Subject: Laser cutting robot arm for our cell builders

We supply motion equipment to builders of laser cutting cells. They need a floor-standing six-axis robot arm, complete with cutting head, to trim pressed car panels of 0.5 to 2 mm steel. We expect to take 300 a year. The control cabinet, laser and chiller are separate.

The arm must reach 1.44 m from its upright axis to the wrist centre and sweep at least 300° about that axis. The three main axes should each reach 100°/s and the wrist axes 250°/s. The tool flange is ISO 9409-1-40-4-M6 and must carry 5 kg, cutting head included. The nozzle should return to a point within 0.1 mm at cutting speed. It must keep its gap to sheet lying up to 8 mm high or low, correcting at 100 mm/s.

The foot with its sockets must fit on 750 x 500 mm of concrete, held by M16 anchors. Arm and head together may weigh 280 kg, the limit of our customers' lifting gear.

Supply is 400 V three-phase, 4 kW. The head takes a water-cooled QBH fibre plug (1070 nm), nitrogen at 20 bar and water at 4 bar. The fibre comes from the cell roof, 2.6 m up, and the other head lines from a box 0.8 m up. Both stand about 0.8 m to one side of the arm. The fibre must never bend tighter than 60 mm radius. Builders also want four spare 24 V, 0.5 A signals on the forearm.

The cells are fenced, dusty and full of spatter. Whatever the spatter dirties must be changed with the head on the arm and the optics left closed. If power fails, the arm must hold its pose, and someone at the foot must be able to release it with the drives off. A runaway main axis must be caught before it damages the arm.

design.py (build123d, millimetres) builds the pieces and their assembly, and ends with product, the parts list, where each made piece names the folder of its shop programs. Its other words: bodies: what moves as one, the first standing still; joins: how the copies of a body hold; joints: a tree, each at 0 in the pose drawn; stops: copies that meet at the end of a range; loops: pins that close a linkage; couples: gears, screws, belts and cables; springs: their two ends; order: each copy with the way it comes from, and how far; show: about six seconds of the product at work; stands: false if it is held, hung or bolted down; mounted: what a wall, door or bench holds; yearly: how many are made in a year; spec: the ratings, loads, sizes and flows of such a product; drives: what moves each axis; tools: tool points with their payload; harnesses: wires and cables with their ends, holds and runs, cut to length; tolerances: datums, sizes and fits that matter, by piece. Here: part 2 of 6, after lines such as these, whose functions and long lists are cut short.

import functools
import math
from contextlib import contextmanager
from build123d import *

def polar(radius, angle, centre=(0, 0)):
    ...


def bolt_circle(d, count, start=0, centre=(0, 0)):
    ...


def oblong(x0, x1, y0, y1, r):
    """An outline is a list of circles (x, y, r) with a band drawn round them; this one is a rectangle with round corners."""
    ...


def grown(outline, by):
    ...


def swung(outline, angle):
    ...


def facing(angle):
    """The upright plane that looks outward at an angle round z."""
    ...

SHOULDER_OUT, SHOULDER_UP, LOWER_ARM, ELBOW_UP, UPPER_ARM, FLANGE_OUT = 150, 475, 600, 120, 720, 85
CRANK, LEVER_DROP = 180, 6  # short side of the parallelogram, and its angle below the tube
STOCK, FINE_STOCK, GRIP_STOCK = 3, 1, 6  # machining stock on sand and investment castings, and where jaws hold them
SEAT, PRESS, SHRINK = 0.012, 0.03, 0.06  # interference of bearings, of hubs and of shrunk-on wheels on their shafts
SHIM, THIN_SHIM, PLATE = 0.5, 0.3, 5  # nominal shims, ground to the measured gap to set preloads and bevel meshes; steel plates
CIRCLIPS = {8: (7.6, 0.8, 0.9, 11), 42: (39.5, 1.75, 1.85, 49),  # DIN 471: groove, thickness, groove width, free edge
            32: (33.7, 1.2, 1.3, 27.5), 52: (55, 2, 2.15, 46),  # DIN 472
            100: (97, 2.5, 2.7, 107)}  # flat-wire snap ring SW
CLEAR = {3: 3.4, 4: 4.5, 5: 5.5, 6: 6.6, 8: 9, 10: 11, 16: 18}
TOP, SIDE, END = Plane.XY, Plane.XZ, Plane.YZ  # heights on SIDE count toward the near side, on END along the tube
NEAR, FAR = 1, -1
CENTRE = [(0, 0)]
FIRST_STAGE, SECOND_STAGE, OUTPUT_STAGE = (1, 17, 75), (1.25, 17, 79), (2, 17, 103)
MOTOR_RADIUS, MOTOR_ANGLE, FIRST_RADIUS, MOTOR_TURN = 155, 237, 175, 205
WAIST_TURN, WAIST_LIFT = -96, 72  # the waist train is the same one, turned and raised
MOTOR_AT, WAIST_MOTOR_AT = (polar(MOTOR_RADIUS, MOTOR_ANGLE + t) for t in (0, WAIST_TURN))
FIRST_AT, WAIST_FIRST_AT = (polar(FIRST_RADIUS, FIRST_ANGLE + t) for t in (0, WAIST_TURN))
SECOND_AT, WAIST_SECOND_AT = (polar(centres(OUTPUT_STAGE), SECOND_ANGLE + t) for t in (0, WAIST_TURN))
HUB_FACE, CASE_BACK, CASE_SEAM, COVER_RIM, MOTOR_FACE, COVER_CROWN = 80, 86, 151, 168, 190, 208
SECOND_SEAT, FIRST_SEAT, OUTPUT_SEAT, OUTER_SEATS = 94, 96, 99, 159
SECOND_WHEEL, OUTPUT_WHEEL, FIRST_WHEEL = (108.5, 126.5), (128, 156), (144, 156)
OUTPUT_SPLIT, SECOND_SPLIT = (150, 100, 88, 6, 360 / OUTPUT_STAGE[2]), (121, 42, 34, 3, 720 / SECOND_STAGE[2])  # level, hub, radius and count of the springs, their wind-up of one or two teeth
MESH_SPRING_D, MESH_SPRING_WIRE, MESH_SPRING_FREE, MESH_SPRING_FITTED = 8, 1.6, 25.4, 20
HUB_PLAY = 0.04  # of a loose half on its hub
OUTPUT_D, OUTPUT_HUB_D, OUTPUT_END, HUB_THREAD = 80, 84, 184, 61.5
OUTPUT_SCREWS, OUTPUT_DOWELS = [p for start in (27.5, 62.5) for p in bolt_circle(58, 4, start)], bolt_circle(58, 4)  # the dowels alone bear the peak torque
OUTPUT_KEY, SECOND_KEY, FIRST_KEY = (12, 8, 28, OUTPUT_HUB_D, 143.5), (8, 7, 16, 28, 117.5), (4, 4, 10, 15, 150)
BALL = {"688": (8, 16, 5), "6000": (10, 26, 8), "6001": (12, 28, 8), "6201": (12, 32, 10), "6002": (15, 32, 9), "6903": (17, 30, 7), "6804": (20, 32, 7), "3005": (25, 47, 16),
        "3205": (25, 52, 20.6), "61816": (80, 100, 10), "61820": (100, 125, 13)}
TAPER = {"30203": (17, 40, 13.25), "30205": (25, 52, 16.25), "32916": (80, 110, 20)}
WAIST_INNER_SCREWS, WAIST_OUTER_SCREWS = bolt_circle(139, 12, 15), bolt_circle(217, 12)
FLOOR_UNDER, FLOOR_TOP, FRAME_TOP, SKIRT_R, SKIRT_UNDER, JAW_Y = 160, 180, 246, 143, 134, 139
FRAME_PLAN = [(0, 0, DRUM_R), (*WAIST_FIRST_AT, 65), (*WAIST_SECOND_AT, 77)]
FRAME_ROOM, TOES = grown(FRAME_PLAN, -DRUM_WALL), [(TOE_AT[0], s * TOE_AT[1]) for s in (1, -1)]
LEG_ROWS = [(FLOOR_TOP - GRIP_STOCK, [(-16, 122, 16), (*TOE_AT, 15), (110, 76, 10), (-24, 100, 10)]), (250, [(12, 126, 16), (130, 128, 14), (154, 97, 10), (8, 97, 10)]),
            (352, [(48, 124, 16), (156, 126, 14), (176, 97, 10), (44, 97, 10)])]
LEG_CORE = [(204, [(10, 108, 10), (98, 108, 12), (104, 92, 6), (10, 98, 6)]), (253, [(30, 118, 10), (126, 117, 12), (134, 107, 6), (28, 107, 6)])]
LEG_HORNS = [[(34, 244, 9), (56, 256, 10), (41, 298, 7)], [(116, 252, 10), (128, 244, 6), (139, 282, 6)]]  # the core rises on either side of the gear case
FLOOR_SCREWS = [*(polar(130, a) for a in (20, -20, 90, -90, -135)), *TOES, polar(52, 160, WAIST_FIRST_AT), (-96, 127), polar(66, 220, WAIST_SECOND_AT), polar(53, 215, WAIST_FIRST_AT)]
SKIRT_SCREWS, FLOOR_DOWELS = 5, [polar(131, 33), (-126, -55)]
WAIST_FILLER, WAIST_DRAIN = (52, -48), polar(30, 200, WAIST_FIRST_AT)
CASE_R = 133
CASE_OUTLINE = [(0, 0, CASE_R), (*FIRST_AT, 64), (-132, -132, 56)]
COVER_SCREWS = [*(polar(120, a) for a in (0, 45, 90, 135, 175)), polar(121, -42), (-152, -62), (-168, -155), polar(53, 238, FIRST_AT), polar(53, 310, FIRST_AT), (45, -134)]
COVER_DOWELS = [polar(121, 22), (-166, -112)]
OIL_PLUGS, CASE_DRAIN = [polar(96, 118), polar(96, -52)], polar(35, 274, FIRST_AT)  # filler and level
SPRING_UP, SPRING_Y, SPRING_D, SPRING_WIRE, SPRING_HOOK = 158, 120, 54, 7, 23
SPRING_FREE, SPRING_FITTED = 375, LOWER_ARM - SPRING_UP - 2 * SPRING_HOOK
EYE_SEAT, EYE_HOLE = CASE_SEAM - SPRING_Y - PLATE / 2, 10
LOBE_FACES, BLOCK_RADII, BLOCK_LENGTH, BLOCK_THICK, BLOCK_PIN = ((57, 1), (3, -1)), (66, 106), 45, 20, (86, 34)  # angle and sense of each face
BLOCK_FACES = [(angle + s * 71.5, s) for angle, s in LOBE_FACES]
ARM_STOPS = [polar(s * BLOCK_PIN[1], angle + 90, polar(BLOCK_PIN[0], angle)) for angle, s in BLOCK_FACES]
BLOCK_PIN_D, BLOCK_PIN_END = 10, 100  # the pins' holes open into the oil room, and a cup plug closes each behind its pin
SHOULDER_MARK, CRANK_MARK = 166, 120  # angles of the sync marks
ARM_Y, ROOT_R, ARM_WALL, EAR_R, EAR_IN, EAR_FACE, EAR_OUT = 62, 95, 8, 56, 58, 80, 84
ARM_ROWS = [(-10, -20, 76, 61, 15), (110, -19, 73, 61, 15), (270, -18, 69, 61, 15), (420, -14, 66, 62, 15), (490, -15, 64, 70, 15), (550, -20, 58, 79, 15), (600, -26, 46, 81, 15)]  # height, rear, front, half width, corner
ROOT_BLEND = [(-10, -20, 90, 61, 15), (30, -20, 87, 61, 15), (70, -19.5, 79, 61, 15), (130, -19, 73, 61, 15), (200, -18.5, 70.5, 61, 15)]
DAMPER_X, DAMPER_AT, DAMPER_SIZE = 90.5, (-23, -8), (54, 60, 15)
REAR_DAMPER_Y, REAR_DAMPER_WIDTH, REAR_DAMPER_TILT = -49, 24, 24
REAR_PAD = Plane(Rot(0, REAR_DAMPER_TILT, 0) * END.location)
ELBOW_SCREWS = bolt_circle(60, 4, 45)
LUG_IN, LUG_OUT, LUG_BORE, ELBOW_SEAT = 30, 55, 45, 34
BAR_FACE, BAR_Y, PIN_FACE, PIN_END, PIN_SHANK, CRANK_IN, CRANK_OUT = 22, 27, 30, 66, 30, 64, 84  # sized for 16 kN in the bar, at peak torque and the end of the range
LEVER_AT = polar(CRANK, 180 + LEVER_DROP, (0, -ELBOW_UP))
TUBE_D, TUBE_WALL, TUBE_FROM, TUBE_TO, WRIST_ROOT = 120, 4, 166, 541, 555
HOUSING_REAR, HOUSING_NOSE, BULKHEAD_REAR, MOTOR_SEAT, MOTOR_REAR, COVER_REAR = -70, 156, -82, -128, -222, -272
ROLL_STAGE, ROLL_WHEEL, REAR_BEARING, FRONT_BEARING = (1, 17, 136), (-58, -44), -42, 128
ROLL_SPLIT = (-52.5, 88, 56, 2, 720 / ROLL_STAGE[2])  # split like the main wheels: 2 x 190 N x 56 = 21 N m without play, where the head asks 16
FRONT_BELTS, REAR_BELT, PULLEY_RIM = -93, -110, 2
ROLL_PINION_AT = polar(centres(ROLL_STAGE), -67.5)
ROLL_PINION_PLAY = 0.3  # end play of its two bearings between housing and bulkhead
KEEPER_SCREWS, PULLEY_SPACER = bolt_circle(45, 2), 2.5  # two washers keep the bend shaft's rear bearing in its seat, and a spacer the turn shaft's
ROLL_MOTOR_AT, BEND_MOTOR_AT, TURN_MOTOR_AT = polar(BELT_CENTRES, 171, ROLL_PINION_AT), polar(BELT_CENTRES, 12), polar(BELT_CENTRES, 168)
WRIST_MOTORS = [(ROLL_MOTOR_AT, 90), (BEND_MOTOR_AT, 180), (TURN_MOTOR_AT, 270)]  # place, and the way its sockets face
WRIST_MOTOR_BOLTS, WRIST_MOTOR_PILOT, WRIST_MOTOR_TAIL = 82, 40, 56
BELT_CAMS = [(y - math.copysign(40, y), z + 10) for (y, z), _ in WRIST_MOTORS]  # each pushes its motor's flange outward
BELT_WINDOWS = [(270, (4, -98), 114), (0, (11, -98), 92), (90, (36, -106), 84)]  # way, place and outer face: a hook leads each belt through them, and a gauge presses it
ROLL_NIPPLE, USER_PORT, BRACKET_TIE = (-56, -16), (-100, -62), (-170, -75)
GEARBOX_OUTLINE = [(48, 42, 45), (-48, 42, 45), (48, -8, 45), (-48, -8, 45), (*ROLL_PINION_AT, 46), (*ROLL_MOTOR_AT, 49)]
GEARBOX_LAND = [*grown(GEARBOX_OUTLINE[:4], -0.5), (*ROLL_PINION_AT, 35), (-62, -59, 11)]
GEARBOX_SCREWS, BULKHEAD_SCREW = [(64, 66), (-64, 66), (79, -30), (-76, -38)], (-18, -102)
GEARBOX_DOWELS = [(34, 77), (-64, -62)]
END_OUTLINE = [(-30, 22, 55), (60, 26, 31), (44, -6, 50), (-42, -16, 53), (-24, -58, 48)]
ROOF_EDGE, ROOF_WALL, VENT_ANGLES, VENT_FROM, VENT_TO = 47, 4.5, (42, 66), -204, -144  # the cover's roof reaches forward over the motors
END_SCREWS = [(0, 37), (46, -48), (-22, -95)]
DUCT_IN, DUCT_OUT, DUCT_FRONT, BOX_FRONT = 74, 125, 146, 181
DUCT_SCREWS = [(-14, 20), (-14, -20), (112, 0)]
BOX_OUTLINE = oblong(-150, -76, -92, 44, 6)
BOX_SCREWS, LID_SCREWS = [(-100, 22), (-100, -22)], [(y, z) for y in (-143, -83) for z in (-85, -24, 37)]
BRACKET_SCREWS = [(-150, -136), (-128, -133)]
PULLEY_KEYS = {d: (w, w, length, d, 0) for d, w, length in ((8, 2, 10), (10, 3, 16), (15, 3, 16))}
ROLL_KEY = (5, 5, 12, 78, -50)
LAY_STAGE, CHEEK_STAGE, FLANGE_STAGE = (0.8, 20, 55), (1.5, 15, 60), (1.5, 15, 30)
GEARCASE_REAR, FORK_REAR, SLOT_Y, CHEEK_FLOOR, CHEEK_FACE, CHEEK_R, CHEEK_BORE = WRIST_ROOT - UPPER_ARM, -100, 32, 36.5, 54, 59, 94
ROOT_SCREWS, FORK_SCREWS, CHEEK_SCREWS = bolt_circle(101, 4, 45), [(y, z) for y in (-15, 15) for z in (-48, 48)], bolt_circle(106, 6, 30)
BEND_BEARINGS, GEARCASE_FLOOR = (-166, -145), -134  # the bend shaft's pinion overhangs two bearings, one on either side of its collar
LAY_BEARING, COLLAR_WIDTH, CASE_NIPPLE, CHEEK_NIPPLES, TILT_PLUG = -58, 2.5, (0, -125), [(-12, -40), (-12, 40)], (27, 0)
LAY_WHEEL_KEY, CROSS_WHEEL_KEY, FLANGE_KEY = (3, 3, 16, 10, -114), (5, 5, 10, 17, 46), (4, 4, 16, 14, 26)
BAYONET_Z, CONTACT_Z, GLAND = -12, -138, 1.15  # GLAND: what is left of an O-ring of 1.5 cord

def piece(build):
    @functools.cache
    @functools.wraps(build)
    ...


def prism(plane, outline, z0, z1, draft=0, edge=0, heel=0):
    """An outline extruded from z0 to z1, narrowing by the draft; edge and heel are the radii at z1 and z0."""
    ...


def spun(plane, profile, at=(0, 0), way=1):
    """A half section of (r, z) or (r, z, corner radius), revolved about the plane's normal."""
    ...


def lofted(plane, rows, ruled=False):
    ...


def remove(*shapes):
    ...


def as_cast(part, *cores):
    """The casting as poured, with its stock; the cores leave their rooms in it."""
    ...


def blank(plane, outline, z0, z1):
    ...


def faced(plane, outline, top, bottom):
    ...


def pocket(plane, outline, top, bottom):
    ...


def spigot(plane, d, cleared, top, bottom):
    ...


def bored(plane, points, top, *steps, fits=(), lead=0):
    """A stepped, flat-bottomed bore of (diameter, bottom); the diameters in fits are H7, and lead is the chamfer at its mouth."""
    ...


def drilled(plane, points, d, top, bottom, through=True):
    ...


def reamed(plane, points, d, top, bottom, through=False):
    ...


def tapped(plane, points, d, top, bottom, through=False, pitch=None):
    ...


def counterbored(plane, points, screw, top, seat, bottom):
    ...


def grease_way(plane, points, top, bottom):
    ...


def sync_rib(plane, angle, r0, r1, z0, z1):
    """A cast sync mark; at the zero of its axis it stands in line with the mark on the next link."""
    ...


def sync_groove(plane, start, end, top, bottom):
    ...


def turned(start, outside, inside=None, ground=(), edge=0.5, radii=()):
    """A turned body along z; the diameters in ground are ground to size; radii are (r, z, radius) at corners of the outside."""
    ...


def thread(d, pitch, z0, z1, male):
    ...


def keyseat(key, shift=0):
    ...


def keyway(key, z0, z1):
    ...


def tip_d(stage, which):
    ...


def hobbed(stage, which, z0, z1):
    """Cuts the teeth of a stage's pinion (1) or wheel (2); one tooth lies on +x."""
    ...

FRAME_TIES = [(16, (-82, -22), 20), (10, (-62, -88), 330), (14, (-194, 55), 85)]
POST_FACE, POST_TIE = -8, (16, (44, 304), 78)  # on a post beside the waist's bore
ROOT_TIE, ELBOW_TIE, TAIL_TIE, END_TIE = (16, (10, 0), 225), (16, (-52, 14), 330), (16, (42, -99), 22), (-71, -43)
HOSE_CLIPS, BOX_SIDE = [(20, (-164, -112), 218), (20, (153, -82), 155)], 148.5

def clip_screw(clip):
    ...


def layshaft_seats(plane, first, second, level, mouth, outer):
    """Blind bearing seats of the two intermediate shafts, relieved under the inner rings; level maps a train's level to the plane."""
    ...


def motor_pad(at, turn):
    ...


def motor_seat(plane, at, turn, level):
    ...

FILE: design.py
@piece
def make_frame():
    def leg(rows, s):
        return lofted(TOP, [(z, [(x, -s * y, r) for x, y, r in outline]) for z, outline in rows], True)
    shoulder = SIDE.shift_origin((SHOULDER_OUT, 0, SHOULDER_UP))
    ceiling = OUTER_SEATS + WAIST_LIFT
    with BuildPart() as frame:
        add(prism(TOP, FRAME_PLAN, FLOOR_TOP + 1, FRAME_TOP, 4, 20))
        add(prism(TOP, grown(FRAME_PLAN, -1), FLOOR_TOP + 2, FLOOR_TOP - GRIP_STOCK) & prism(TOP, oblong(-250, 250, -JAW_Y, JAW_Y, 0), 0, FRAME_TOP))
        add(prism(TOP, grown(motor_pad(WAIST_MOTOR_AT, MOTOR_TURN + WAIST_TURN), 2), ceiling - 8, MOTOR_FACE + WAIST_LIFT + STOCK, 2, heel=5))
        add([prism(TOP, [(*at, 15)], ceiling + 2, FRAME_TOP + 2 + STOCK, 3) for _, at, _ in FRAME_TIES])
        add(prism(TOP, [(*WAIST_SECOND_AT, 31)], ceiling + 4, FRAME_TOP + 8, 5, 4))
        add([prism(shoulder, [(*p, 15)], FAR * 112, FAR * (CASE_BACK - 1), 3) for p in ARM_STOPS])
        for angle, s in BLOCK_FACES:
            add(prism(shoulder, swung(oblong(*BLOCK_RADII, *sorted((s * (BLOCK_LENGTH + 0.5), s * (BLOCK_LENGTH + 28))), 5), angle), FAR * 122, FAR * (CASE_BACK - BLOCK_THICK), 0, 3))
        sync_rib(shoulder, SHOULDER_MARK, ROOT_R + 7, ROOT_R + 17, FAR * 68, FAR * 63)
        add(prism(shoulder, [(-30, -243, 6), (52, -112, 6)], FAR * 134, FAR * 42, 0, 4))  # a slanted web stiffens the leg that bears the arm
        add(prism(END, [(POST_TIE[1][0] + 6, FRAME_TOP, 8), (POST_TIE[1][0] + 30, FRAME_TOP, 8), (POST_TIE[1][0] + 4, POST_TIE[1][1], 10.5)], POST_FACE - 12, POST_FACE))
        cores = [prism(TOP, FRAME_ROOM, FLOOR_TOP - 30, ceiling, 0, 4).fuse(*(hollow for s in (NEAR, FAR) for hollow in (leg(LEG_CORE, s), *(prism(SIDE, horn, s * 102, s * 118) for horn in LEG_HORNS)))).clean()]
        for s in (NEAR, FAR):
            add(prism(shoulder, CASE_OUTLINE, s * (CASE_SEAM + STOCK), s * 133, 2, 6))
            add(spun(shoulder, [(0, CASE_BACK), (84, CASE_BACK, 20), (CASE_R - 5, 116, 26), (CASE_R - 2, 142), (0, 142)], way=s))
            add(prism(shoulder, [(0, 0, 70), (*FIRST_AT, 54), (*SECOND_AT, 68), (*MOTOR_AT, 36)], s * 140, s * (CASE_BACK + 0.5), 2, 10))
            add(prism(shoulder, [(0, 0, 119), (*FIRST_AT, 50), (*MOTOR_AT, 30)], s * 138, s * 113, 0, 8))
            add(leg(LEG_ROWS, s))
            room = prism(shoulder, [(0, 0, 109), (*FIRST_AT, 42), (*SECOND_AT, 54), (*MOTOR_AT, 16)], s * (CASE_SEAM + 30), s * 124, 0, 3)
            dish = spun(shoulder, [(63, 126), (63, 95, 4), (82, 95, 8), (103, 109, 4), (103, 126)], way=s)
            dish = dish.cut(*(prism(shoulder, [boss], s * 90, s * 127) for boss in [(*SECOND_AT, 28)] + [(*p, 13) for p in ARM_STOPS if s == FAR]))
            cores.append(room.fuse(dish, prism(shoulder, [(*FIRST_AT, 28), (*SECOND_AT, 53.5)], s * 130, s * 106, 0, 2), prism(shoulder, [(0, 0, 47)], s * 130, s * 60)).clean())
        as_cast(frame, *cores)
        faced(TOP, [*grown(FRAME_PLAN, 4), *((*p, 22) for p in TOES)], FLOOR_TOP - GRIP_STOCK, FLOOR_TOP)
        bored(TOP, CENTRE, ceiling, (100, ceiling + 11), (OUTPUT_D + 2, FRAME_TOP + 0.5), fits=[100], lead=0.5)
        layshaft_seats(TOP, WAIST_FIRST_AT, WAIST_SECOND_AT, lambda z: z + WAIST_LIFT, OUTER_SEATS, True)
        tapped(TOP, FLOOR_SCREWS, 8, FLOOR_TOP, FLOOR_TOP + 17)
        reamed(TOP, FLOOR_DOWELS, 8, FLOOR_TOP, FLOOR_TOP + 11)
        motor_seat(TOP, WAIST_MOTOR_AT, MOTOR_TURN + WAIST_TURN, lambda z: z + WAIST_LIFT)
        bored(TOP, [WAIST_FILLER], FRAME_TOP, (20, FRAME_TOP - 2))
        tapped(TOP, [WAIST_FILLER], 12, ceiling, FRAME_TOP - 2, True, 1.5)
        for _, at, _ in FRAME_TIES:
            pocket(TOP, [(*at, 15)], FRAME_TOP + 20, FRAME_TOP + 2)
        tapped(TOP, [at for _, at, _ in FRAME_TIES], 5, FRAME_TOP + 2, FRAME_TOP - 8)
        tapped(END, [POST_TIE[1]], 5, POST_FACE - 12, POST_FACE, True)
        for s in (NEAR, FAR):
            faced(shoulder, grown(CASE_OUTLINE, 2), s * (CASE_SEAM + STOCK), s * CASE_SEAM)
            bored(shoulder, CENTRE, s * 124, (110, s * OUTPUT_SEAT), (100, s * (CASE_BACK - 0.5)), fits=[110, 100], lead=0.5)
            layshaft_seats(shoulder, FIRST_AT, SECOND_AT, lambda z: s * z, 106, False)
            tapped(shoulder, COVER_SCREWS, 8, s * CASE_SEAM, s * (CASE_SEAM - 12))
            reamed(shoulder, COVER_DOWELS, 8, s * CASE_SEAM, s * (CASE_SEAM - 10))
        reamed(shoulder, ARM_STOPS, BLOCK_PIN_D, FAR * 124, FAR * (CASE_BACK - 1), True)
    return frame.part


def gear_cover(s):
    """The cover of a shoulder gear case, crown toward s * z."""
    with BuildPart() as cover:
        add(prism(TOP, CASE_OUTLINE, s * (CASE_SEAM - STOCK), s * COVER_RIM, 3, 4))
        add(spun(TOP, [(0, COVER_RIM - 2), (114, COVER_RIM - 2), (75, 186, 8), (71, COVER_CROWN, 9), (0, COVER_CROWN)], way=s))
        add(prism(TOP, grown(motor_pad(MOTOR_AT, MOTOR_TURN), 1), s * (COVER_RIM - 6), s * (MOTOR_FACE + STOCK), 2))
        add(prism(TOP, [(*FIRST_AT, 30), (*SECOND_AT, 33)], s * (COVER_RIM - 2), s * 182, 8, 5))
        add([prism(TOP, [(*polar(60, a), 6), (*polar(120, a), 6)], s * (COVER_RIM - 2), s * 180, 5, 3) for a in (-20, 157)])
        add([prism(TOP, [(*p, 15)], s * (COVER_RIM - 1), s * 181, 4, 2) for p in OIL_PLUGS])
        add(prism(TOP, [(*CASE_DRAIN, 12)], s * (COVER_RIM - 1), s * (COVER_RIM + 3), 4))
        add(prism(TOP, [(*polar(73, 40), 12)], s * 176, s * 204, 4, 5))
        add(prism(TOP, [(0, 110, 32), (0, SPRING_UP, 31), (-28, 204, 17)], s * (CASE_SEAM - STOCK), s * (COVER_RIM - 1), 3, 3))
        add(prism(TOP, [(0, SPRING_UP, 15)], s * (COVER_RIM - 3), s * (COVER_RIM + 3), 5, 2))
        remove(prism(TOP, [(0, 0, 109.5), (*FIRST_AT, 42.5), (*SECOND_AT, 54), (*MOTOR_AT, 16)], s * (CASE_SEAM - 5), s * OUTER_SEATS, 2, 2))
        remove(prism(TOP, [(0, 0, 52)], s * CASE_SEAM, s * (COVER_CROWN - 10), 2, 5))
        remove(spun(TOP, [(62, OUTER_SEATS - 1), (63, 180, 3), (72, 179, 3), (83, 172, 3), (84, OUTER_SEATS - 1)], way=s))
        as_cast(cover)
        faced(TOP, grown([*CASE_OUTLINE, (0, SPRING_UP, 31), (-28, 204, 17)], 2), s * (CASE_SEAM - STOCK), s * CASE_SEAM)
        bored(TOP, CENTRE, s * OUTER_SEATS, (110, s * (OUTER_SEATS + 20 + SHIM)), fits=[110], lead=0.5)
        layshaft_seats(TOP, FIRST_AT, SECOND_AT, lambda z: s * z, OUTER_SEATS, True)
        reamed(TOP, COVER_DOWELS, 8, s * CASE_SEAM, s * (CASE_SEAM + 10.5))
        tapped(TOP, [(0, SPRING_UP)], 12, s * CASE_SEAM, s * (COVER_RIM + 3), True)
        drilled(TOP, [(-26, 200)], 12, s * CASE_SEAM, s * COVER_RIM)
        motor_seat(TOP, MOTOR_AT, MOTOR_TURN, lambda z: s * z)
        counterbored(TOP, COVER_SCREWS, 8, s * (COVER_RIM + 1), s * (CASE_SEAM + 10), s * CASE_SEAM)
        bored(TOP, OIL_PLUGS, s * 184, (20, s * 179))
        tapped(TOP, OIL_PLUGS, 12, s * 179, s * OUTER_SEATS, True, 1.5)
        bored(TOP, [CASE_DRAIN], s * 184, (20, s * (COVER_RIM + 1)))
        tapped(TOP, [CASE_DRAIN], 12, s * (COVER_RIM + 1), s * (OUTER_SEATS - 2), True, 1.5)
    return cover.part


@piece
def make_right_gear_cover():
    return gear_cover(NEAR)


@piece
def make_left_gear_cover():
    return gear_cover(FAR)


# ---- Gear trains of axes 1 to 3 ----
@piece
def make_first_shaft():
    with BuildPart() as shaft:
        turned(FIRST_SEAT, [(12 + SEAT, FIRST_SEAT + 10), (16, SECOND_WHEEL[0] - 0.5), (tip_d(SECOND_STAGE, 1), SECOND_WHEEL[1] + 1), (17.5, FIRST_WHEEL[0]), (15 + PRESS, OUTER_SEATS), (12 + SEAT, OUTER_SEATS + 10)], ground=[12 + SEAT, 15 + PRESS])
        keyseat(FIRST_KEY)
        hobbed(SECOND_STAGE, 1, SECOND_WHEEL[0] - 0.5, SECOND_WHEEL[1] + 1)
    return shaft.part


@piece
def make_first_wheel():
    with BuildPart() as wheel:
        turned(FIRST_WHEEL[0], [(tip_d(FIRST_STAGE, 2), FIRST_WHEEL[1])], [(15, FIRST_WHEEL[1])], ground=[15])
        keyway(FIRST_KEY, *FIRST_WHEEL)
        hobbed(FIRST_STAGE, 2, *FIRST_WHEEL)
    return wheel.part


@piece
def make_second_shaft():
    with BuildPart() as shaft:
        turned(SECOND_SEAT + 1, [(17 + SEAT, SECOND_SEAT + TAPER["30203"][2]), (22, SECOND_WHEEL[0]), (SECOND_KEY[3] + SHRINK, OUTPUT_WHEEL[0] - 1), (tip_d(OUTPUT_STAGE, 1), OUTPUT_WHEEL[1] + 1), (22, OUTER_SEATS), (17 + SEAT, OUTER_SEATS + 12)], ground=[17 + SEAT, SECOND_KEY[3] + SHRINK])
        keyseat(SECOND_KEY)
        hobbed(OUTPUT_STAGE, 1, OUTPUT_WHEEL[0] - 1, OUTPUT_WHEEL[1] + 1)
    return shaft.part


def spring_pockets(split, way):
    """Half of each spring lies in either half of the wheel. They drop in slack, and the loose half is wound up either way until the rigging holes meet."""
    level, _, radius, count, wind = split
    seat = oblong(radius - 6, radius + 6, -MESH_SPRING_FITTED / 2, MESH_SPRING_FITTED / 2, 2)
    for k in range(count):
        pocket(TOP, [c for s in (-1, 1) for c in swung(seat, 360 * k / count + s * wind / 2)], level, level + way * (MESH_SPRING_D / 2 + 0.1))


def rigging_holes(split, *winds):
    """A pin through these holds the halves wound up until they are in mesh."""
    _, _, radius, count, wind = split
    return [polar(radius, 180 / count + s * wind) for s in winds]


def clip_level(split):
    return split[0] + 2.6


def split_hub(split, bore, end):
    """The steps of the hub on which the loose half turns, behind a circlip. It is ground small by as much as the shrink fit swells it."""
    swell = SHRINK * bore / split[1]
    hub, (groove, _, width, _) = round(split[1] - HUB_PLAY - swell, 2), CIRCLIPS[split[1]]
    return [(hub, clip_level(split)), (groove, clip_level(split) + width), (hub, end)]


def loose_half(split, stage, top):
    level, hub = split[:2]
    turned(level, [(tip_d(stage, 2), top)], [(hub, clip_level(split) - 0.1), (CIRCLIPS[hub][3] + 5, top)], ground=[hub], edge=0.3)
    spring_pockets(split, 1)
    drilled(TOP, rigging_holes(split, -1, 1), 4, level, top)
    hobbed(stage, 2, level, top)


@piece
def make_second_wheel():  # the shrink fit alone holds three times the peak torque
    (start, _), level, end, bore = SECOND_WHEEL, SECOND_SPLIT[0], OUTPUT_WHEEL[0] - 1, SECOND_KEY[3]
    with BuildPart() as wheel:
        turned(start, [(tip_d(SECOND_STAGE, 2), level), *(hub := split_hub(SECOND_SPLIT, bore, end))], [(bore, end)], ground=[bore, hub[0][0]], edge=0.3)
        spring_pockets(SECOND_SPLIT, -1)
        drilled(TOP, rigging_holes(SECOND_SPLIT, 0), 4, level, start)
        keyway(SECOND_KEY, start, end)
        hobbed(SECOND_STAGE, 2, start, level)
    return wheel.part


@piece
def make_second_wheel_half():
    with BuildPart() as half:
        loose_half(SECOND_SPLIT, SECOND_STAGE, SECOND_WHEEL[1])
    return half.part


@piece
def make_output_wheel():
    (start, _), level = OUTPUT_WHEEL, OUTPUT_SPLIT[0]
    with BuildPart() as wheel:
        turned(start, [(tip_d(OUTPUT_STAGE, 2), level), *(hub := split_hub(OUTPUT_SPLIT, OUTPUT_HUB_D, OUTER_SEATS - 1.5)), (96, OUTER_SEATS)], [(OUTPUT_HUB_D, OUTER_SEATS)], ground=[OUTPUT_HUB_D, hub[0][0]], edge=0.3)
        spring_pockets(OUTPUT_SPLIT, -1)
        drilled(TOP, WAIST_INNER_SCREWS, 22, level, start)  # for lightness; at the waist the post's screws go in through them
        drilled(TOP, rigging_holes(OUTPUT_SPLIT, 0), 4, level, start)
        keyway(OUTPUT_KEY, start, OUTER_SEATS)
        hobbed(OUTPUT_STAGE, 2, start, level)
    return wheel.part


@piece
def make_output_wheel_half():
    with BuildPart() as half:
        loose_half(OUTPUT_SPLIT, OUTPUT_STAGE, OUTPUT_WHEEL[1])
        drilled(TOP, WAIST_INNER_SCREWS, 22, OUTPUT_SPLIT[0], OUTPUT_WHEEL[1])
    return half.part


def coil(d, wire, length):
    with BuildPart() as spring:
        with BuildSketch():
            Circle(d / 2)
            Circle(d / 2 - wire, mode=Mode.SUBTRACT)
        extrude(amount=length)
    return spring.part


@piece
def make_mesh_spring():
    return coil(MESH_SPRING_D, MESH_SPRING_WIRE, MESH_SPRING_FITTED)


@piece
def make_output_shaft():  # its bore is blind, so that the clamped face stays dry
    with BuildPart() as shaft:
        turned(HUB_FACE, [(OUTPUT_D - 2 * GLAND, HUB_FACE + 2.2), (OUTPUT_D + SEAT, OUTPUT_SEAT + 20), (92, OUTPUT_WHEEL[0]), (OUTPUT_HUB_D + SHRINK, OUTER_SEATS - 0.5), (OUTPUT_D + SEAT, OUTPUT_END)], [(0, HUB_FACE + 24), (25, OUTPUT_END)], ground=[OUTPUT_D + SEAT, OUTPUT_HUB_D + SHRINK])
        drilled(TOP, OUTPUT_SCREWS, CLEAR[10], OUTPUT_END, HUB_FACE)
        reamed(TOP, OUTPUT_DOWELS, 10, HUB_FACE, HUB_FACE + 15)
        keyseat(OUTPUT_KEY)
    return shaft.part


# ---- Lower arm and parallelogram ----
@piece
def make_lower_arm():
    def column(wall, rows):
        return lofted(TOP, [(z, oblong(rear + wall, front - wall, wall - y, y - wall, r - wall)) for z, rear, front, y, r in rows])
    hollow = [(z, rear, front, 61, r) for z, rear, front, _, r in ARM_ROWS[:-1]]
    ledge = DAMPER_AT[1] + DAMPER_SIZE[1] / 2 + 0.5
    with BuildPart() as arm:
        add(column(0, ROOT_BLEND + ARM_ROWS[2:]))
        add(prism(SIDE, [(0, 0, ROOT_R)], -ARM_Y - 0.5, ARM_Y + 0.5, 0, 5, 5))
        add(prism(SIDE, [(0, 0, 58)], FAR * 55, FAR * CRANK_OUT, 2, 3))
        add(prism(SIDE, [(*polar(72, 30), 32), *(c for angle, s in LOBE_FACES for c in swung([(45, -3 * s, 3), (101, -3 * s, 3)], angle))], FAR * 60, FAR * 82, 0, 2, 2))
        add(prism(REAR_PAD, oblong(REAR_DAMPER_Y - 12, REAR_DAMPER_Y + 12, ledge, ledge + 14, 3), -70, -DAMPER_X - 12, 0, 2))  # backs the rear damper
        for s, angle in ((FAR, SHOULDER_MARK), (NEAR, CRANK_MARK)):
            sync_rib(SIDE, angle, ROOT_R - 7, ROOT_R + 1, s * 55, s * ARM_Y)
        remove(prism(END, oblong(DAMPER_AT[0] - 29, DAMPER_AT[0] + 29, -40, 40, 2), DAMPER_X, 110))
        remove(prism(REAR_PAD, oblong(-70, -30, -40, ledge, 0), -DAMPER_X, -110))
        add(prism(SIDE, [(0, 0, 62)], ARM_Y, EAR_OUT))  # the casting stands on this ring while its other side is milled
        add(prism(SIDE, [(0, LOWER_ARM, EAR_R)], -EAR_OUT, EAR_OUT, 0, 6, 6))
        remove(prism(SIDE, [(-90, 385, 12), (90, 597, 12), (90, 700, 12), (-90, 700, 12)], -EAR_IN, EAR_IN, 0, 5, 5))
        remove(prism(SIDE, [(0, 0, 80), (-120, 100, 12), (-32, 100, 12), (-120, -120, 12), (62, -120, 12)], 36, -54, 0, 4, 4))  # room for bar and harness
        remove(prism(END, oblong(-35.5, 53.5, -90, -43, 4), 60, 110))
        as_cast(arm, column(ARM_WALL, [*hollow, (580, -22, 54, 61, 15)]), prism(SIDE, [(0, 0, 43)], 20, 110), *(prism(SIDE, [(0, LOWER_ARM, 18)], s * 40, s * 110) for s in (NEAR, FAR)))
        bored(SIDE, CENTRE, FAR * CRANK_OUT, (OUTPUT_D + 0.04, FAR * HUB_FACE), fits=[OUTPUT_D + 0.04], lead=0.5)
        tapped(SIDE, OUTPUT_SCREWS, 10, FAR * HUB_FACE, FAR * HUB_THREAD)
        reamed(SIDE, OUTPUT_DOWELS, 10.02, FAR * HUB_FACE, FAR * (HUB_FACE - 18))
        faced(SIDE, [(0, 0, 64)], EAR_OUT, ARM_Y + 0.5)
        bored(SIDE, CENTRE, ARM_Y + 0.5, (100, ARM_Y - 10), (93, 35), fits=[100], lead=0.5)
        tapped(SIDE, [ROOT_TIE[1]], 5, FAR * 54, FAR * 66)
        for s in (NEAR, FAR):
            bored(SIDE, [(0, LOWER_ARM)], s * EAR_OUT, (78, s * EAR_FACE), (42.03, s * (EAR_IN - 1)), fits=[42.03])
            tapped(SIDE, [(x, LOWER_ARM + z) for x, z in ELBOW_SCREWS], 5, s * EAR_FACE, s * (EAR_FACE - 14))
        tapped(END, [DAMPER_AT], 6, DAMPER_X, 78, True)
        tapped(REAR_PAD, [(REAR_DAMPER_Y, DAMPER_AT[1])], 6, -DAMPER_X, 13 - DAMPER_X)
    return arm.part


def rubber_pad(width):  # 90 Shore A
    _, length, thick = DAMPER_SIZE
    with BuildPart() as damper:
        blank(TOP, oblong(-width / 2, width / 2, -length / 2, length / 2, 5), 0, thick)
        drilled(TOP, CENTRE, 7.7, thick, 0)
    return damper.part


@piece
def make_damper():
    return rubber_pad(DAMPER_SIZE[0])


@piece
def make_rear_damper():
    return rubber_pad(REAR_DAMPER_WIDTH)


@piece
def make_crank():
    lug = swung([(x, s * y, 4) for x, y in ((100.5, 15.5), (110, 19)) for s in (-1, 1)], 74.5)  # its flanks meet the dampers squarely
    with BuildPart() as crank:
        add(prism(TOP, [(0, 0, 90)], CRANK_OUT + STOCK, CRANK_IN, 3, 3))
        add(prism(TOP, [(0, 0, 58), (CRANK, 0, 28)], CRANK_OUT + STOCK, CRANK_IN + 1, 3, 3))
        add(prism(TOP, [(0, 0, 50), *grown(lug, 3)], CRANK_OUT + STOCK, CRANK_IN + 1.5, 3, 2))
        add(prism(TOP, grown(lug, 0.8), CRANK_OUT, 6, 1, 2))
        add(prism(TOP, [(CRANK, 0, 26.5)], CRANK_OUT, PIN_FACE - STOCK, 2))
        add(prism(TOP, [(CRANK, 0, 22), (ROOT_R + 43, 0, 22)], CRANK_OUT, 52, 3, 4))
        add(prism(TOP, [(0, 0, 44)], CRANK_IN + 2, ARM_Y - 10 - STOCK, 2))
        sync_rib(TOP, CRANK_MARK - 180 - LEVER_DROP, ROOT_R - 10, ROOT_R + 1, CRANK_OUT + STOCK, CRANK_IN + 0.5)
        as_cast(crank)
        faced(TOP, [(0, 0, ROOT_R + 5), (CRANK, 0, 30), *grown(lug, 5)], CRANK_OUT + STOCK, CRANK_OUT)
        bored(TOP, CENTRE, CRANK_OUT, (OUTPUT_D + 0.04, HUB_FACE), fits=[OUTPUT_D + 0.04], lead=0.5)
        tapped(TOP, OUTPUT_SCREWS, 10, HUB_FACE, HUB_THREAD)
        reamed(TOP, OUTPUT_DOWELS, 10.02, HUB_FACE, HUB_FACE - 18)
        faced(TOP, [(0, 0, 45)], ARM_Y - 10 - STOCK, ARM_Y - 10)
        spigot(TOP, 80, 92, ARM_Y - 10, ARM_Y)
        faced(TOP, [(CRANK, 0, 27)], PIN_FACE - STOCK, PIN_FACE)
        bored(TOP, [(CRANK, 0)], PIN_FACE, (PIN_SHANK, PIN_END + 0.5), fits=[PIN_SHANK], lead=0.5)
        counterbored(TOP, [(CRANK, 0)], 8, CRANK_OUT, CRANK_OUT - 9, PIN_END)
    return crank.part


@piece
def make_parallel_bar():
    eyes, (_, seat, width) = [(0, 0), (0, LOWER_ARM)], BALL["3005"]
    with BuildPart() as bar:
        add(prism(TOP, [(*p, 22.5) for p in eyes], -BAR_Y - STOCK, BAR_Y, 1.5, 8))
        add([prism(TOP, [(*p, 31)], -BAR_Y - STOCK, BAR_Y + 1, 1.5, 3) for p in eyes])
        remove(*(prism(TOP, [(0, y, 15.5), (0, y + 130, 15.5)], -BAR_Y - 5, BAR_Y - 8, 2, 5) for y in (55, 235, 415)))
        as_cast(bar)
        faced(TOP, [(*p, 33) for p in eyes], -BAR_Y - STOCK, -BAR_Y)
        bored(TOP, eyes, -BAR_Y, (seat, width - BAR_FACE), (seat - 5, BAR_FACE - width + 1), fits=[seat], lead=0.5)
        bored(TOP, eyes, BAR_Y + 1, (seat, BAR_FACE - width), fits=[seat], lead=0.5)
    return bar.part


@piece
def make_bar_pin():
    tip, end = 0.5 - BAR_FACE, PIN_END - 0.5
    with BuildPart() as pin:
        turned(tip, [(25, BAR_FACE), (31, BAR_FACE + 2), (40, PIN_FACE), (PIN_SHANK + PRESS + SEAT, end)], ground=[25, PIN_SHANK + PRESS + SEAT])
        tapped(TOP, CENTRE, 8, tip, tip + 19)
        tapped(TOP, CENTRE, 8, end, end - 18)
    return pin.part


@piece
def make_bar_sleeve():  # between the inner rings of an eye
    half = BAR_FACE - BALL["3005"][2]
    with BuildPart() as sleeve:
        turned(-half, [(31, 2 - half), (40, half - 2), (31, half)], [(25.4, half)], edge=0.8)
    return sleeve.part


@piece
def make_elbow_shaft():  # a push fit in its cone: it draws out by its thread, to change the shim
    shoulder = ELBOW_SEAT + TAPER["30205"][2] + SHIM
    with BuildPart() as shaft:
        turned(ELBOW_SEAT, [(25, shoulder), (36, 40, shoulder + 0.5), (42, EAR_FACE), (76, EAR_FACE + 9)], ground=[25, 42])
        counterbored(TOP, ELBOW_SCREWS, 5, EAR_FACE + 9, EAR_FACE + 4, EAR_FACE)
        tapped(TOP, CENTRE, 12, EAR_FACE + 9, EAR_FACE - 12)
    return shaft.part


@piece
def make_spring_bush():
    with BuildPart() as bush:
        turned(0.1, [(28, EYE_SEAT), (22 + SHRINK, 39.9)], [(16.1, 39.9)])
    return bush.part


@piece
def make_spring_eye():  # the spring's hook hangs in the small hole
    hook = (0, SPRING_HOOK + (SPRING_WIRE - EYE_HOLE) / 2 + 0.2)
    with BuildPart() as eye:
        blank(TOP, [(0, 0, 18), (*hook, 12)], EYE_SEAT, EYE_SEAT + PLATE)
        drilled(TOP, CENTRE, 21, EYE_SEAT, EYE_SEAT + PLATE)
        bored(TOP, CENTRE, EYE_SEAT, (22, EYE_SEAT + PLATE + 0.5), fits=[22], lead=0.3)
        drilled(TOP, [hook], EYE_HOLE, EYE_SEAT, EYE_SEAT + PLATE)
    return eye.part


@piece
def make_balancing_spring():
    return coil(SPRING_D, SPRING_WIRE, SPRING_FITTED)

# ---- Upper arm ----
@piece
def make_elbow_housing():
    pivot, rear, nose = (0, -ELBOW_UP), HOUSING_REAR - STOCK, HOUSING_NOSE + STOCK
    pad = [(*LEVER_AT, 24.5), (*BRACKET_SCREWS[1], 18), (-92, -124, 9)]
    with BuildPart() as housing:
        add(prism(END, GEARBOX_OUTLINE, HOUSING_REAR + 1, -34, 2, 12))
        add(prism(END, GEARBOX_LAND, rear, HOUSING_REAR + 2))
        add(spun(END, [(0, -40), (76, -40), (68, -26, 12), (68, FRONT_BEARING - 12, 10), (72, FRONT_BEARING - 2, 10), (72, nose, 7), (0, nose)]))
        add(prism(END, [(*ROLL_PINION_AT, 21)], -40, -26, 4, 4))
        add(prism(SIDE, oblong(-40, DUCT_FRONT, -38, 38, 8), 40, DUCT_IN + STOCK))
        for s in (NEAR, FAR):
            add(prism(SIDE, [(*pivot, 42), (14, -52, 46)], s * LUG_IN, s * (LUG_OUT + 1.5), 0, 4, 4))
        add(prism(END, oblong(-60, -34, 20, 58, 5), -38, -18, 3, 3))
        add(prism(SIDE, [(*LEVER_AT, 25), (0, -134, 21)], PIN_FACE + 1, LUG_OUT + 1, 0, 4, 4))  # the lever, with a pad outside and a web inside
        add(prism(SIDE, pad, 50, PIN_END + 2))
        add(prism(SIDE, [(-124, -122.5, 6), (-40, -122.5, 6), (-40, -144, 6)], 6, 40, 0, heel=4))
        add(prism(SIDE, oblong(HOUSING_REAR + 2, -30, -124, -98, 4), 8, LUG_OUT - 2, 0, 3, 3))
        add(prism(SIDE, [(*LEVER_AT, 20.5)], PIN_FACE - 2, 40))
        add(prism(TOP, oblong(-68, -38, -12, 29, 6), -100, -120))
        sync_rib(END, 270, 69, 73, FRONT_BEARING, HOUSING_NOSE + 1)
        room = spun(END, [(0, -100), (44, -100), (44, -24), (60, -20, 6), (60, FRONT_BEARING - 16, 4), (56, FRONT_BEARING - 10), (56, 200), (0, 200)])
        as_cast(housing, room.fuse(prism(END, [(0, 0, 72), (*ROLL_PINION_AT, 26)], -100, REAR_BEARING, 0, 1.5)).clean(), prism(SIDE, [(*pivot, 20)], -85, 85))
        faced(END, grown(GEARBOX_LAND, 1), rear, HOUSING_REAR)
        bored(END, CENTRE, REAR_BEARING, (100, REAR_BEARING + 10), (93, -21), fits=[100], lead=0.5)
        bored(END, [ROLL_PINION_AT], REAR_BEARING, (26, REAR_BEARING + 8), (21, REAR_BEARING + 9), fits=[26], lead=0.5)
        tapped(END, GEARBOX_SCREWS, 6, HOUSING_REAR, HOUSING_REAR + 16)
        reamed(END, GEARBOX_DOWELS, 6, HOUSING_REAR, HOUSING_REAR + 9)
        faced(END, [(0, 0, 74)], nose, HOUSING_NOSE)
        bored(END, CENTRE, HOUSING_NOSE, (130, FRONT_BEARING + 15), (125, FRONT_BEARING), (117, FRONT_BEARING - 16), fits=[130, 125], lead=0.5)
        for s in (NEAR, FAR):
            pocket(SIDE, [(*pivot, EAR_R + 3)], s * 80, s * LUG_OUT)
            bored(SIDE, [pivot], s * LUG_OUT, (52, s * ELBOW_SEAT), (LUG_BORE, s * (LUG_IN - 1)), fits=[52, LUG_BORE], lead=0.5)
        faced(SIDE, [(*LEVER_AT, 22)], PIN_FACE - 2, PIN_FACE)
        bored(SIDE, [LEVER_AT], PIN_FACE, (PIN_SHANK, PIN_END + 0.5), fits=[PIN_SHANK], lead=0.5)
        pocket(SIDE, oblong(-32, DUCT_FRONT + 12, -50, 50, 11), DUCT_IN + STOCK, DUCT_IN)
        faced(SIDE, grown(pad, 1), PIN_END + 2, PIN_END)
        tapped(SIDE, BRACKET_SCREWS, 5, PIN_END, PIN_END - 13)
        tapped(SIDE, DUCT_SCREWS, 5, DUCT_IN, DUCT_IN - 9.5)
        pocket(TOP, oblong(-74, -34, -3, 29.5, 6), -120, -118)
        tapped(TOP, [ELBOW_TIE[1]], 5, -118, -108)
        bored(SIDE, [ROLL_NIPPLE], FAR * 94, (14, FAR * 90))
        grease_way(SIDE, [ROLL_NIPPLE], FAR * 90, FAR * 68)
    return housing.part


@piece
def make_bulkhead():
    with BuildPart() as plate:
        blank(TOP, GEARBOX_OUTLINE, BULKHEAD_REAR, HOUSING_REAR)
        bored(TOP, CENTRE, HOUSING_REAR, (32, HOUSING_REAR - 9), (27, BULKHEAD_REAR - 0.5), fits=[32], lead=0.5)
        bored(TOP, [ROLL_PINION_AT], HOUSING_REAR, (26, HOUSING_REAR - 9 - ROLL_PINION_PLAY), (21, BULKHEAD_REAR - 0.5), fits=[26], lead=0.5)
        drilled(TOP, GEARBOX_SCREWS, CLEAR[6], HOUSING_REAR, BULKHEAD_REAR)
        tapped(TOP, [BULKHEAD_SCREW], 6, HOUSING_REAR, BULKHEAD_REAR, True)
        tapped(TOP, KEEPER_SCREWS, 5, HOUSING_REAR, BULKHEAD_REAR, True)
        reamed(TOP, GEARBOX_DOWELS, 6, HOUSING_REAR, BULKHEAD_REAR, True)
    return plate.part


@piece
def make_motor_plate():
    floor = MOTOR_SEAT + 9
    with BuildPart() as plate:
        lowered = [(y, min(z, 27), r - 2) for y, z, r in GEARBOX_OUTLINE]
        add(lofted(TOP, [(BULKHEAD_REAR + STOCK, grown(GEARBOX_OUTLINE, 0.1)), (-100, grown(GEARBOX_OUTLINE, -0.6)), (MOTOR_SEAT - 2, lowered)], True))
        remove(prism(TOP, [(*BEND_MOTOR_AT, 24), (*TURN_MOTOR_AT, 24), (*ROLL_MOTOR_AT, 26), (*ROLL_PINION_AT, 40.5), (28, 38, 24), (-28, 38, 24)], BULKHEAD_REAR + 5, floor, 2, 3))
        as_cast(plate)
        faced(TOP, grown(GEARBOX_OUTLINE, 2), BULKHEAD_REAR + STOCK, BULKHEAD_REAR)
        bored(TOP, CENTRE, floor, (16, floor - 6), (13, floor - 7), fits=[16], lead=0.5)
        reamed(TOP, GEARBOX_DOWELS, 6, BULKHEAD_REAR, BULKHEAD_REAR - 10)
        faced(TOP, grown(GEARBOX_OUTLINE, 2), MOTOR_SEAT - 2, MOTOR_SEAT)
        for y, z in GEARBOX_SCREWS[:2]:
            pocket(TOP, [(y, z, 6.5), (1.15 * y, 1.3 * z, 9)], MOTOR_SEAT, BULKHEAD_REAR - 15)
        drilled(TOP, GEARBOX_SCREWS[:2], CLEAR[6], BULKHEAD_REAR - 15, BULKHEAD_REAR)
        counterbored(TOP, [*GEARBOX_SCREWS[2:], BULKHEAD_SCREW], 6, MOTOR_SEAT, BULKHEAD_REAR - 15, BULKHEAD_REAR)
        bored(TOP, [at for at, _ in WRIST_MOTORS], MOTOR_SEAT, (WRIST_MOTOR_PILOT + 2, floor + 3))  # each motor slides 0.75 either way to tension its belt
        tapped(TOP, [p for at, _ in WRIST_MOTORS for p in bolt_circle(WRIST_MOTOR_BOLTS, 4, 45, at)], 4, MOTOR_SEAT, MOTOR_SEAT + 12)
        tapped(TOP, BELT_CAMS, 4, MOTOR_SEAT, floor, True)
        for angle, at, face in BELT_WINDOWS:
            drilled(facing(angle), [at], 24, face + 4, face - 27, False)
    return plate.part


@piece
def make_motor_end_plate():
    shoulders = [(s * y, z, r) for s in (-1, 1) for y, z, r in ((74, ROOF_EDGE - 9, 8), (68, 2, 24))]
    with BuildPart() as plate:
        blank(TOP, [*shoulders, (64, -14, 28), (52, -34, 18), (-65, -16, 30), (-62, -38, 26), END_OUTLINE[-1], (*TAIL_TIE[1], 13)], 0, PLATE)
        tapped(TOP, [TAIL_TIE[1]], 5, PLATE, 0, True)
        drilled(TOP, [at for at, _ in WRIST_MOTORS], 44, PLATE, 0)
        drilled(TOP, [p for at, turn in WRIST_MOTORS for p in bolt_circle(WRIST_MOTOR_TAIL, 2, turn + 90, at)], CLEAR[5], PLATE, 0)
        tapped(TOP, END_SCREWS, 4, PLATE, 0, True)
        for s in (-1, 1):  # a bridge for the harness tie
            pocket(TOP, [(END_TIE[0] + 5 * s, END_TIE[1] + z, 2.5) for z in (-2, 2)], PLATE, 0)
    return plate.part


@piece
def make_rear_cover():
    mouth, front, room = MOTOR_REAR - PLATE, MOTOR_SEAT - 1.5, grown(END_OUTLINE, -ROOF_WALL)
    with BuildPart() as cover:
        add(prism(TOP, END_OUTLINE, mouth + STOCK, COVER_REAR, 3, 26))
        add(prism(TOP, END_OUTLINE, mouth + STOCK, front, 2))
        remove(prism(TOP, room, mouth + STOCK, COVER_REAR + 5, 3, 21))
        add([prism(TOP, [(*p, 8.5)], COVER_REAR, mouth + STOCK, 2) & prism(TOP, grown(END_OUTLINE, -2), mouth + STOCK, COVER_REAR + 2, 3, 24) for p in END_SCREWS])
        remove(prism(TOP, oblong(-120, 120, -120, ROOF_EDGE, 0), mouth + STOCK, front), prism(TOP, room, mouth + STOCK + ROOF_WALL, front, 2))
        *crown, r = END_OUTLINE[0]
        remove(*(prism(Plane(Pos(*crown) * facing(180 - angle).location), [(0, VENT_FROM, 4), (0, VENT_TO, 4)], r - 12, r + 5) for angle in VENT_ANGLES))
        as_cast(cover)
        pocket(TOP, oblong(-110, 110, -122, ROOF_EDGE - 0.5, 11), mouth + STOCK, mouth)
        pocket(TOP, [(END_TIE[0], END_TIE[1] - z, 11) for z in (6, 45)], mouth, mouth - 22)
        counterbored(TOP, END_SCREWS, 4, COVER_REAR, mouth - 25.6, mouth)
    return cover.part


@piece
def make_cable_duct():
    with BuildPart() as duct:
        add(lofted(TOP, [(z, oblong(-30 + inset, DUCT_FRONT + STOCK - (z - DUCT_IN) / 30, inset - 38, 38 - inset, 6)) for z, inset in ((DUCT_IN - STOCK, 0), (DUCT_OUT - 9, 1.5), (DUCT_OUT, 10))], True))
        remove(prism(TOP, oblong(-5, DUCT_FRONT - 13, -33, 33, 8), DUCT_IN - 5, DUCT_OUT - 6, 2, 5))
        add(prism(TOP, [(*DUCT_SCREWS[2], 9)], DUCT_OUT - 3, DUCT_IN - STOCK, 2))
        as_cast(duct)
        faced(TOP, oblong(-32, DUCT_FRONT + 5, -40, 40, 6), DUCT_IN - STOCK, DUCT_IN)
        counterbored(TOP, DUCT_SCREWS, 5, DUCT_OUT, DUCT_IN + 42, DUCT_IN)
        faced(END, oblong(-40, 40, DUCT_IN - 2, DUCT_OUT + 2, 2), DUCT_FRONT + STOCK + 0.2, DUCT_FRONT)
        tapped(END, [(z, -y) for y, z in BOX_SCREWS], 5, DUCT_FRONT, DUCT_FRONT - 15, True)
        drilled(END, [(0, 100)], 16, DUCT_FRONT, DUCT_FRONT - 15)
    return duct.part


@piece
def make_user_box():
    with BuildPart() as box:
        add(prism(TOP, BOX_OUTLINE, BOX_FRONT + STOCK, DUCT_FRONT - 2, 1.5))
        remove(prism(TOP, oblong(-137.5, -88.5, -82, 38, 7), BOX_FRONT + 5, DUCT_FRONT + 6, 2, 3))
        as_cast(box)
        faced(TOP, grown(BOX_OUTLINE, 2), BOX_FRONT + STOCK, BOX_FRONT)
        tapped(TOP, LID_SCREWS, 4, BOX_FRONT, BOX_FRONT - 10)
        counterbored(TOP, BOX_SCREWS, 5, DUCT_FRONT + 7, DUCT_FRONT + 5, DUCT_FRONT - 2)
        drilled(TOP, [(-100, 0)], 14, DUCT_FRONT + 7, DUCT_FRONT - 2)
        tapped(TOP, [USER_PORT], 12, DUCT_FRONT - 2, DUCT_FRONT + 7, True, 1.5)
        faced(TOP, grown(BOX_OUTLINE, 2), DUCT_FRONT - 2, DUCT_FRONT)
        faced(END, oblong(-94, 46, DUCT_FRONT - 2, BOX_FRONT + 2, 2), -BOX_SIDE - 2, -BOX_SIDE)
        tapped(END, [clip_screw(HOSE_CLIPS[1])[::-1]], 5, -BOX_SIDE, 13 - BOX_SIDE, True)
    return box.part


@piece
def make_user_box_lid():
    with BuildPart() as lid:
        blank(TOP, BOX_OUTLINE, 0, 3)
        drilled(TOP, LID_SCREWS, CLEAR[4], 3, 0)
        tapped(TOP, [USER_PORT], 16, 3, 0, True, 1)
    return lid.part


@piece
def make_roll_spindle():
    with BuildPart() as spindle:
        turned(-68, [(75, -61), (72, ROLL_WHEEL[0] + 0.5), (78 + PRESS, REAR_BEARING), (80 + SEAT, REAR_BEARING + 11), (85, FRONT_BEARING - 4), (100 + SEAT, FRONT_BEARING + 13), (107, FRONT_BEARING + 15),
                     (110, HOUSING_NOSE + 2), (TUBE_D, TUBE_FROM), (TUBE_D - 2 * TUBE_WALL - 0.2, TUBE_FROM + 10)], [(65, FRONT_BEARING), (65, 88, FRONT_BEARING + 12), (88, TUBE_FROM + 10)], ground=[80 + SEAT, 100 + SEAT, 110])
        thread(75, 1.5, -68, -61, True)
        keyseat(ROLL_KEY)
        sync_groove(END, (0, HOUSING_NOSE + 1), (0, TUBE_FROM - 4), TUBE_D / 2, TUBE_D / 2 - 0.6)
    return spindle.part


@piece
def make_lock_nut():  # sets the preload of the tube's bearings
    with BuildPart() as nut:
        turned(0, [(98, 9)], [(76, 3), (75, 9)])
        thread(75, 1.5, 3, 9, False)
        drilled(TOP, bolt_circle(84, 4), 4, 9, 4, False)
    return nut.part


@piece
def make_arm_tube():
    with BuildPart() as tube:
        with BuildSketch(TOP.offset(TUBE_FROM)):
            Circle(TUBE_D / 2)
            Circle(TUBE_D / 2 - TUBE_WALL, mode=Mode.SUBTRACT)
        extrude(amount=TUBE_TO - TUBE_FROM)
    return tube.part


@piece
def make_tube_end_ring():  # faced, bored and tapped after welding
    with BuildPart() as ring:
        turned(TUBE_TO - 6, [(TUBE_D - 2 * TUBE_WALL - 0.2, TUBE_TO), (TUBE_D, WRIST_ROOT + FINE_STOCK)], [(82, WRIST_ROOT + FINE_STOCK)])
        faced(TOP, [(0, 0, TUBE_D / 2 + 1)], WRIST_ROOT + FINE_STOCK, WRIST_ROOT)
        bored(TOP, CENTRE, WRIST_ROOT, (84, WRIST_ROOT - 6), fits=[84], lead=0.5)
        tapped(TOP, ROOT_SCREWS, 6, WRIST_ROOT, TUBE_TO - 6, True)
    return ring.part


@piece
def make_roll_wheel():
    (start, end), (level, hub) = ROLL_WHEEL, ROLL_SPLIT[:2]
    with BuildPart() as wheel:
        turned(start, [(hub - HUB_PLAY, level), (tip_d(ROLL_STAGE, 2), end), (86, REAR_BEARING)], [(78, REAR_BEARING)], ground=[78, hub - HUB_PLAY], edge=0.3)
        spring_pockets(ROLL_SPLIT, 1)
        drilled(TOP, rigging_holes(ROLL_SPLIT, 0), 4, level, end)
        keyway(ROLL_KEY, start, REAR_BEARING)
        hobbed(ROLL_STAGE, 2, level, end)
    return wheel.part


@piece
def make_roll_wheel_half():  # the lock nut keeps it on the hub
    start, (level, hub) = ROLL_WHEEL[0] + 0.1, ROLL_SPLIT[:2]
    with BuildPart() as half:
        turned(start, [(tip_d(ROLL_STAGE, 2), level)], [(hub, level)], ground=[hub], edge=0.3)
        spring_pockets(ROLL_SPLIT, -1)
        drilled(TOP, rigging_holes(ROLL_SPLIT, -1, 1), 4, level, start)
        hobbed(ROLL_STAGE, 2, start, level)
    return half.part


@piece
def make_roll_pinion():
    with BuildPart() as pinion:
        turned(FRONT_BELTS - 9.5, [(10 + SEAT, HOUSING_REAR - 1), (13.5, ROLL_WHEEL[0] - 1), (tip_d(ROLL_STAGE, 1), ROLL_WHEEL[1] + 0.5), (13.5, REAR_BEARING), (10 + SEAT, REAR_BEARING + 8)], ground=[10 + SEAT], edge=0.3)
        keyseat(PULLEY_KEYS[10], FRONT_BELTS)
        hobbed(ROLL_STAGE, 1, ROLL_WHEEL[0] - 1, ROLL_WHEEL[1] + 0.5)
    return pinion.part


@piece
def make_bend_drive_shaft():
    with BuildPart() as shaft:
        with BuildSketch(TOP.offset(FRONT_BELTS - 9.5)):
            Circle(15 / 2)  # ground tube, h6
            Circle(9 / 2, mode=Mode.SUBTRACT)
        extrude(amount=UPPER_ARM + BEND_BEARINGS[1] - FRONT_BELTS + 9.5)
        keyseat(PULLEY_KEYS[15], FRONT_BELTS)
    return shaft.part


@piece
def make_turn_drive_shaft():
    with BuildPart() as shaft:
        with BuildSketch(TOP.offset(MOTOR_SEAT + 4)):
            Circle(8 / 2)  # ground bar, h6
        extrude(amount=UPPER_ARM + FORK_REAR + 4 - MOTOR_SEAT)
        keyseat(PULLEY_KEYS[8], REAR_BELT)
    return shaft.part


# ---- Wrist ----
@piece
def make_bend_shaft_pinion():
    (rear, front), (seat, _, width) = BEND_BEARINGS, BALL["6804"]
    with BuildPart() as pinion:
        turned(-168, [(seat, rear + width), (23, front), (seat + SEAT, front + width), (13.5, -125.5), (tip_d(LAY_STAGE, 1), -114.5)], [(15 - PRESS, front), (9, -114.5)],
               ground=[seat, seat + SEAT, 15 - PRESS], edge=0.3)  # the shaft swells the rear seat by 0.015
        hobbed(LAY_STAGE, 1, -125.5, -114.5)
    return pinion.part


@piece
def make_turn_shaft_pinion():
    with BuildPart() as pinion:
        turned(-113.5, [(tip_d(LAY_STAGE, 1), -102.5)], [(7.978, -102.5)], ground=[7.978], edge=0.3)
        hobbed(LAY_STAGE, 1, -113.5, -102.5)
    return pinion.part


@piece
def make_lay_wheel():
    with BuildPart() as wheel:
        turned(-11, [(tip_d(LAY_STAGE, 2), -1), (18, 11)], [(10, 11)], ground=[10], edge=0.3)
        keyway(LAY_WHEEL_KEY, -11, 11)
        hobbed(LAY_STAGE, 2, -11, -1)
    return wheel.part


@piece
def make_layshaft_sleeve():  # between the inner rings
    with BuildPart() as sleeve:
        turned(FORK_REAR + BALL["6201"][2], [(16, LAY_BEARING)], [(12.1, LAY_BEARING)], edge=0.3)
    return sleeve.part


@piece
def make_shaft_collar():  # one on either side of the turn shaft's front bearing
    with BuildPart() as collar:
        turned(0, [(10.4, COLLAR_WIDTH)], [(8 - PRESS, COLLAR_WIDTH)], edge=0.2)
    return collar.part
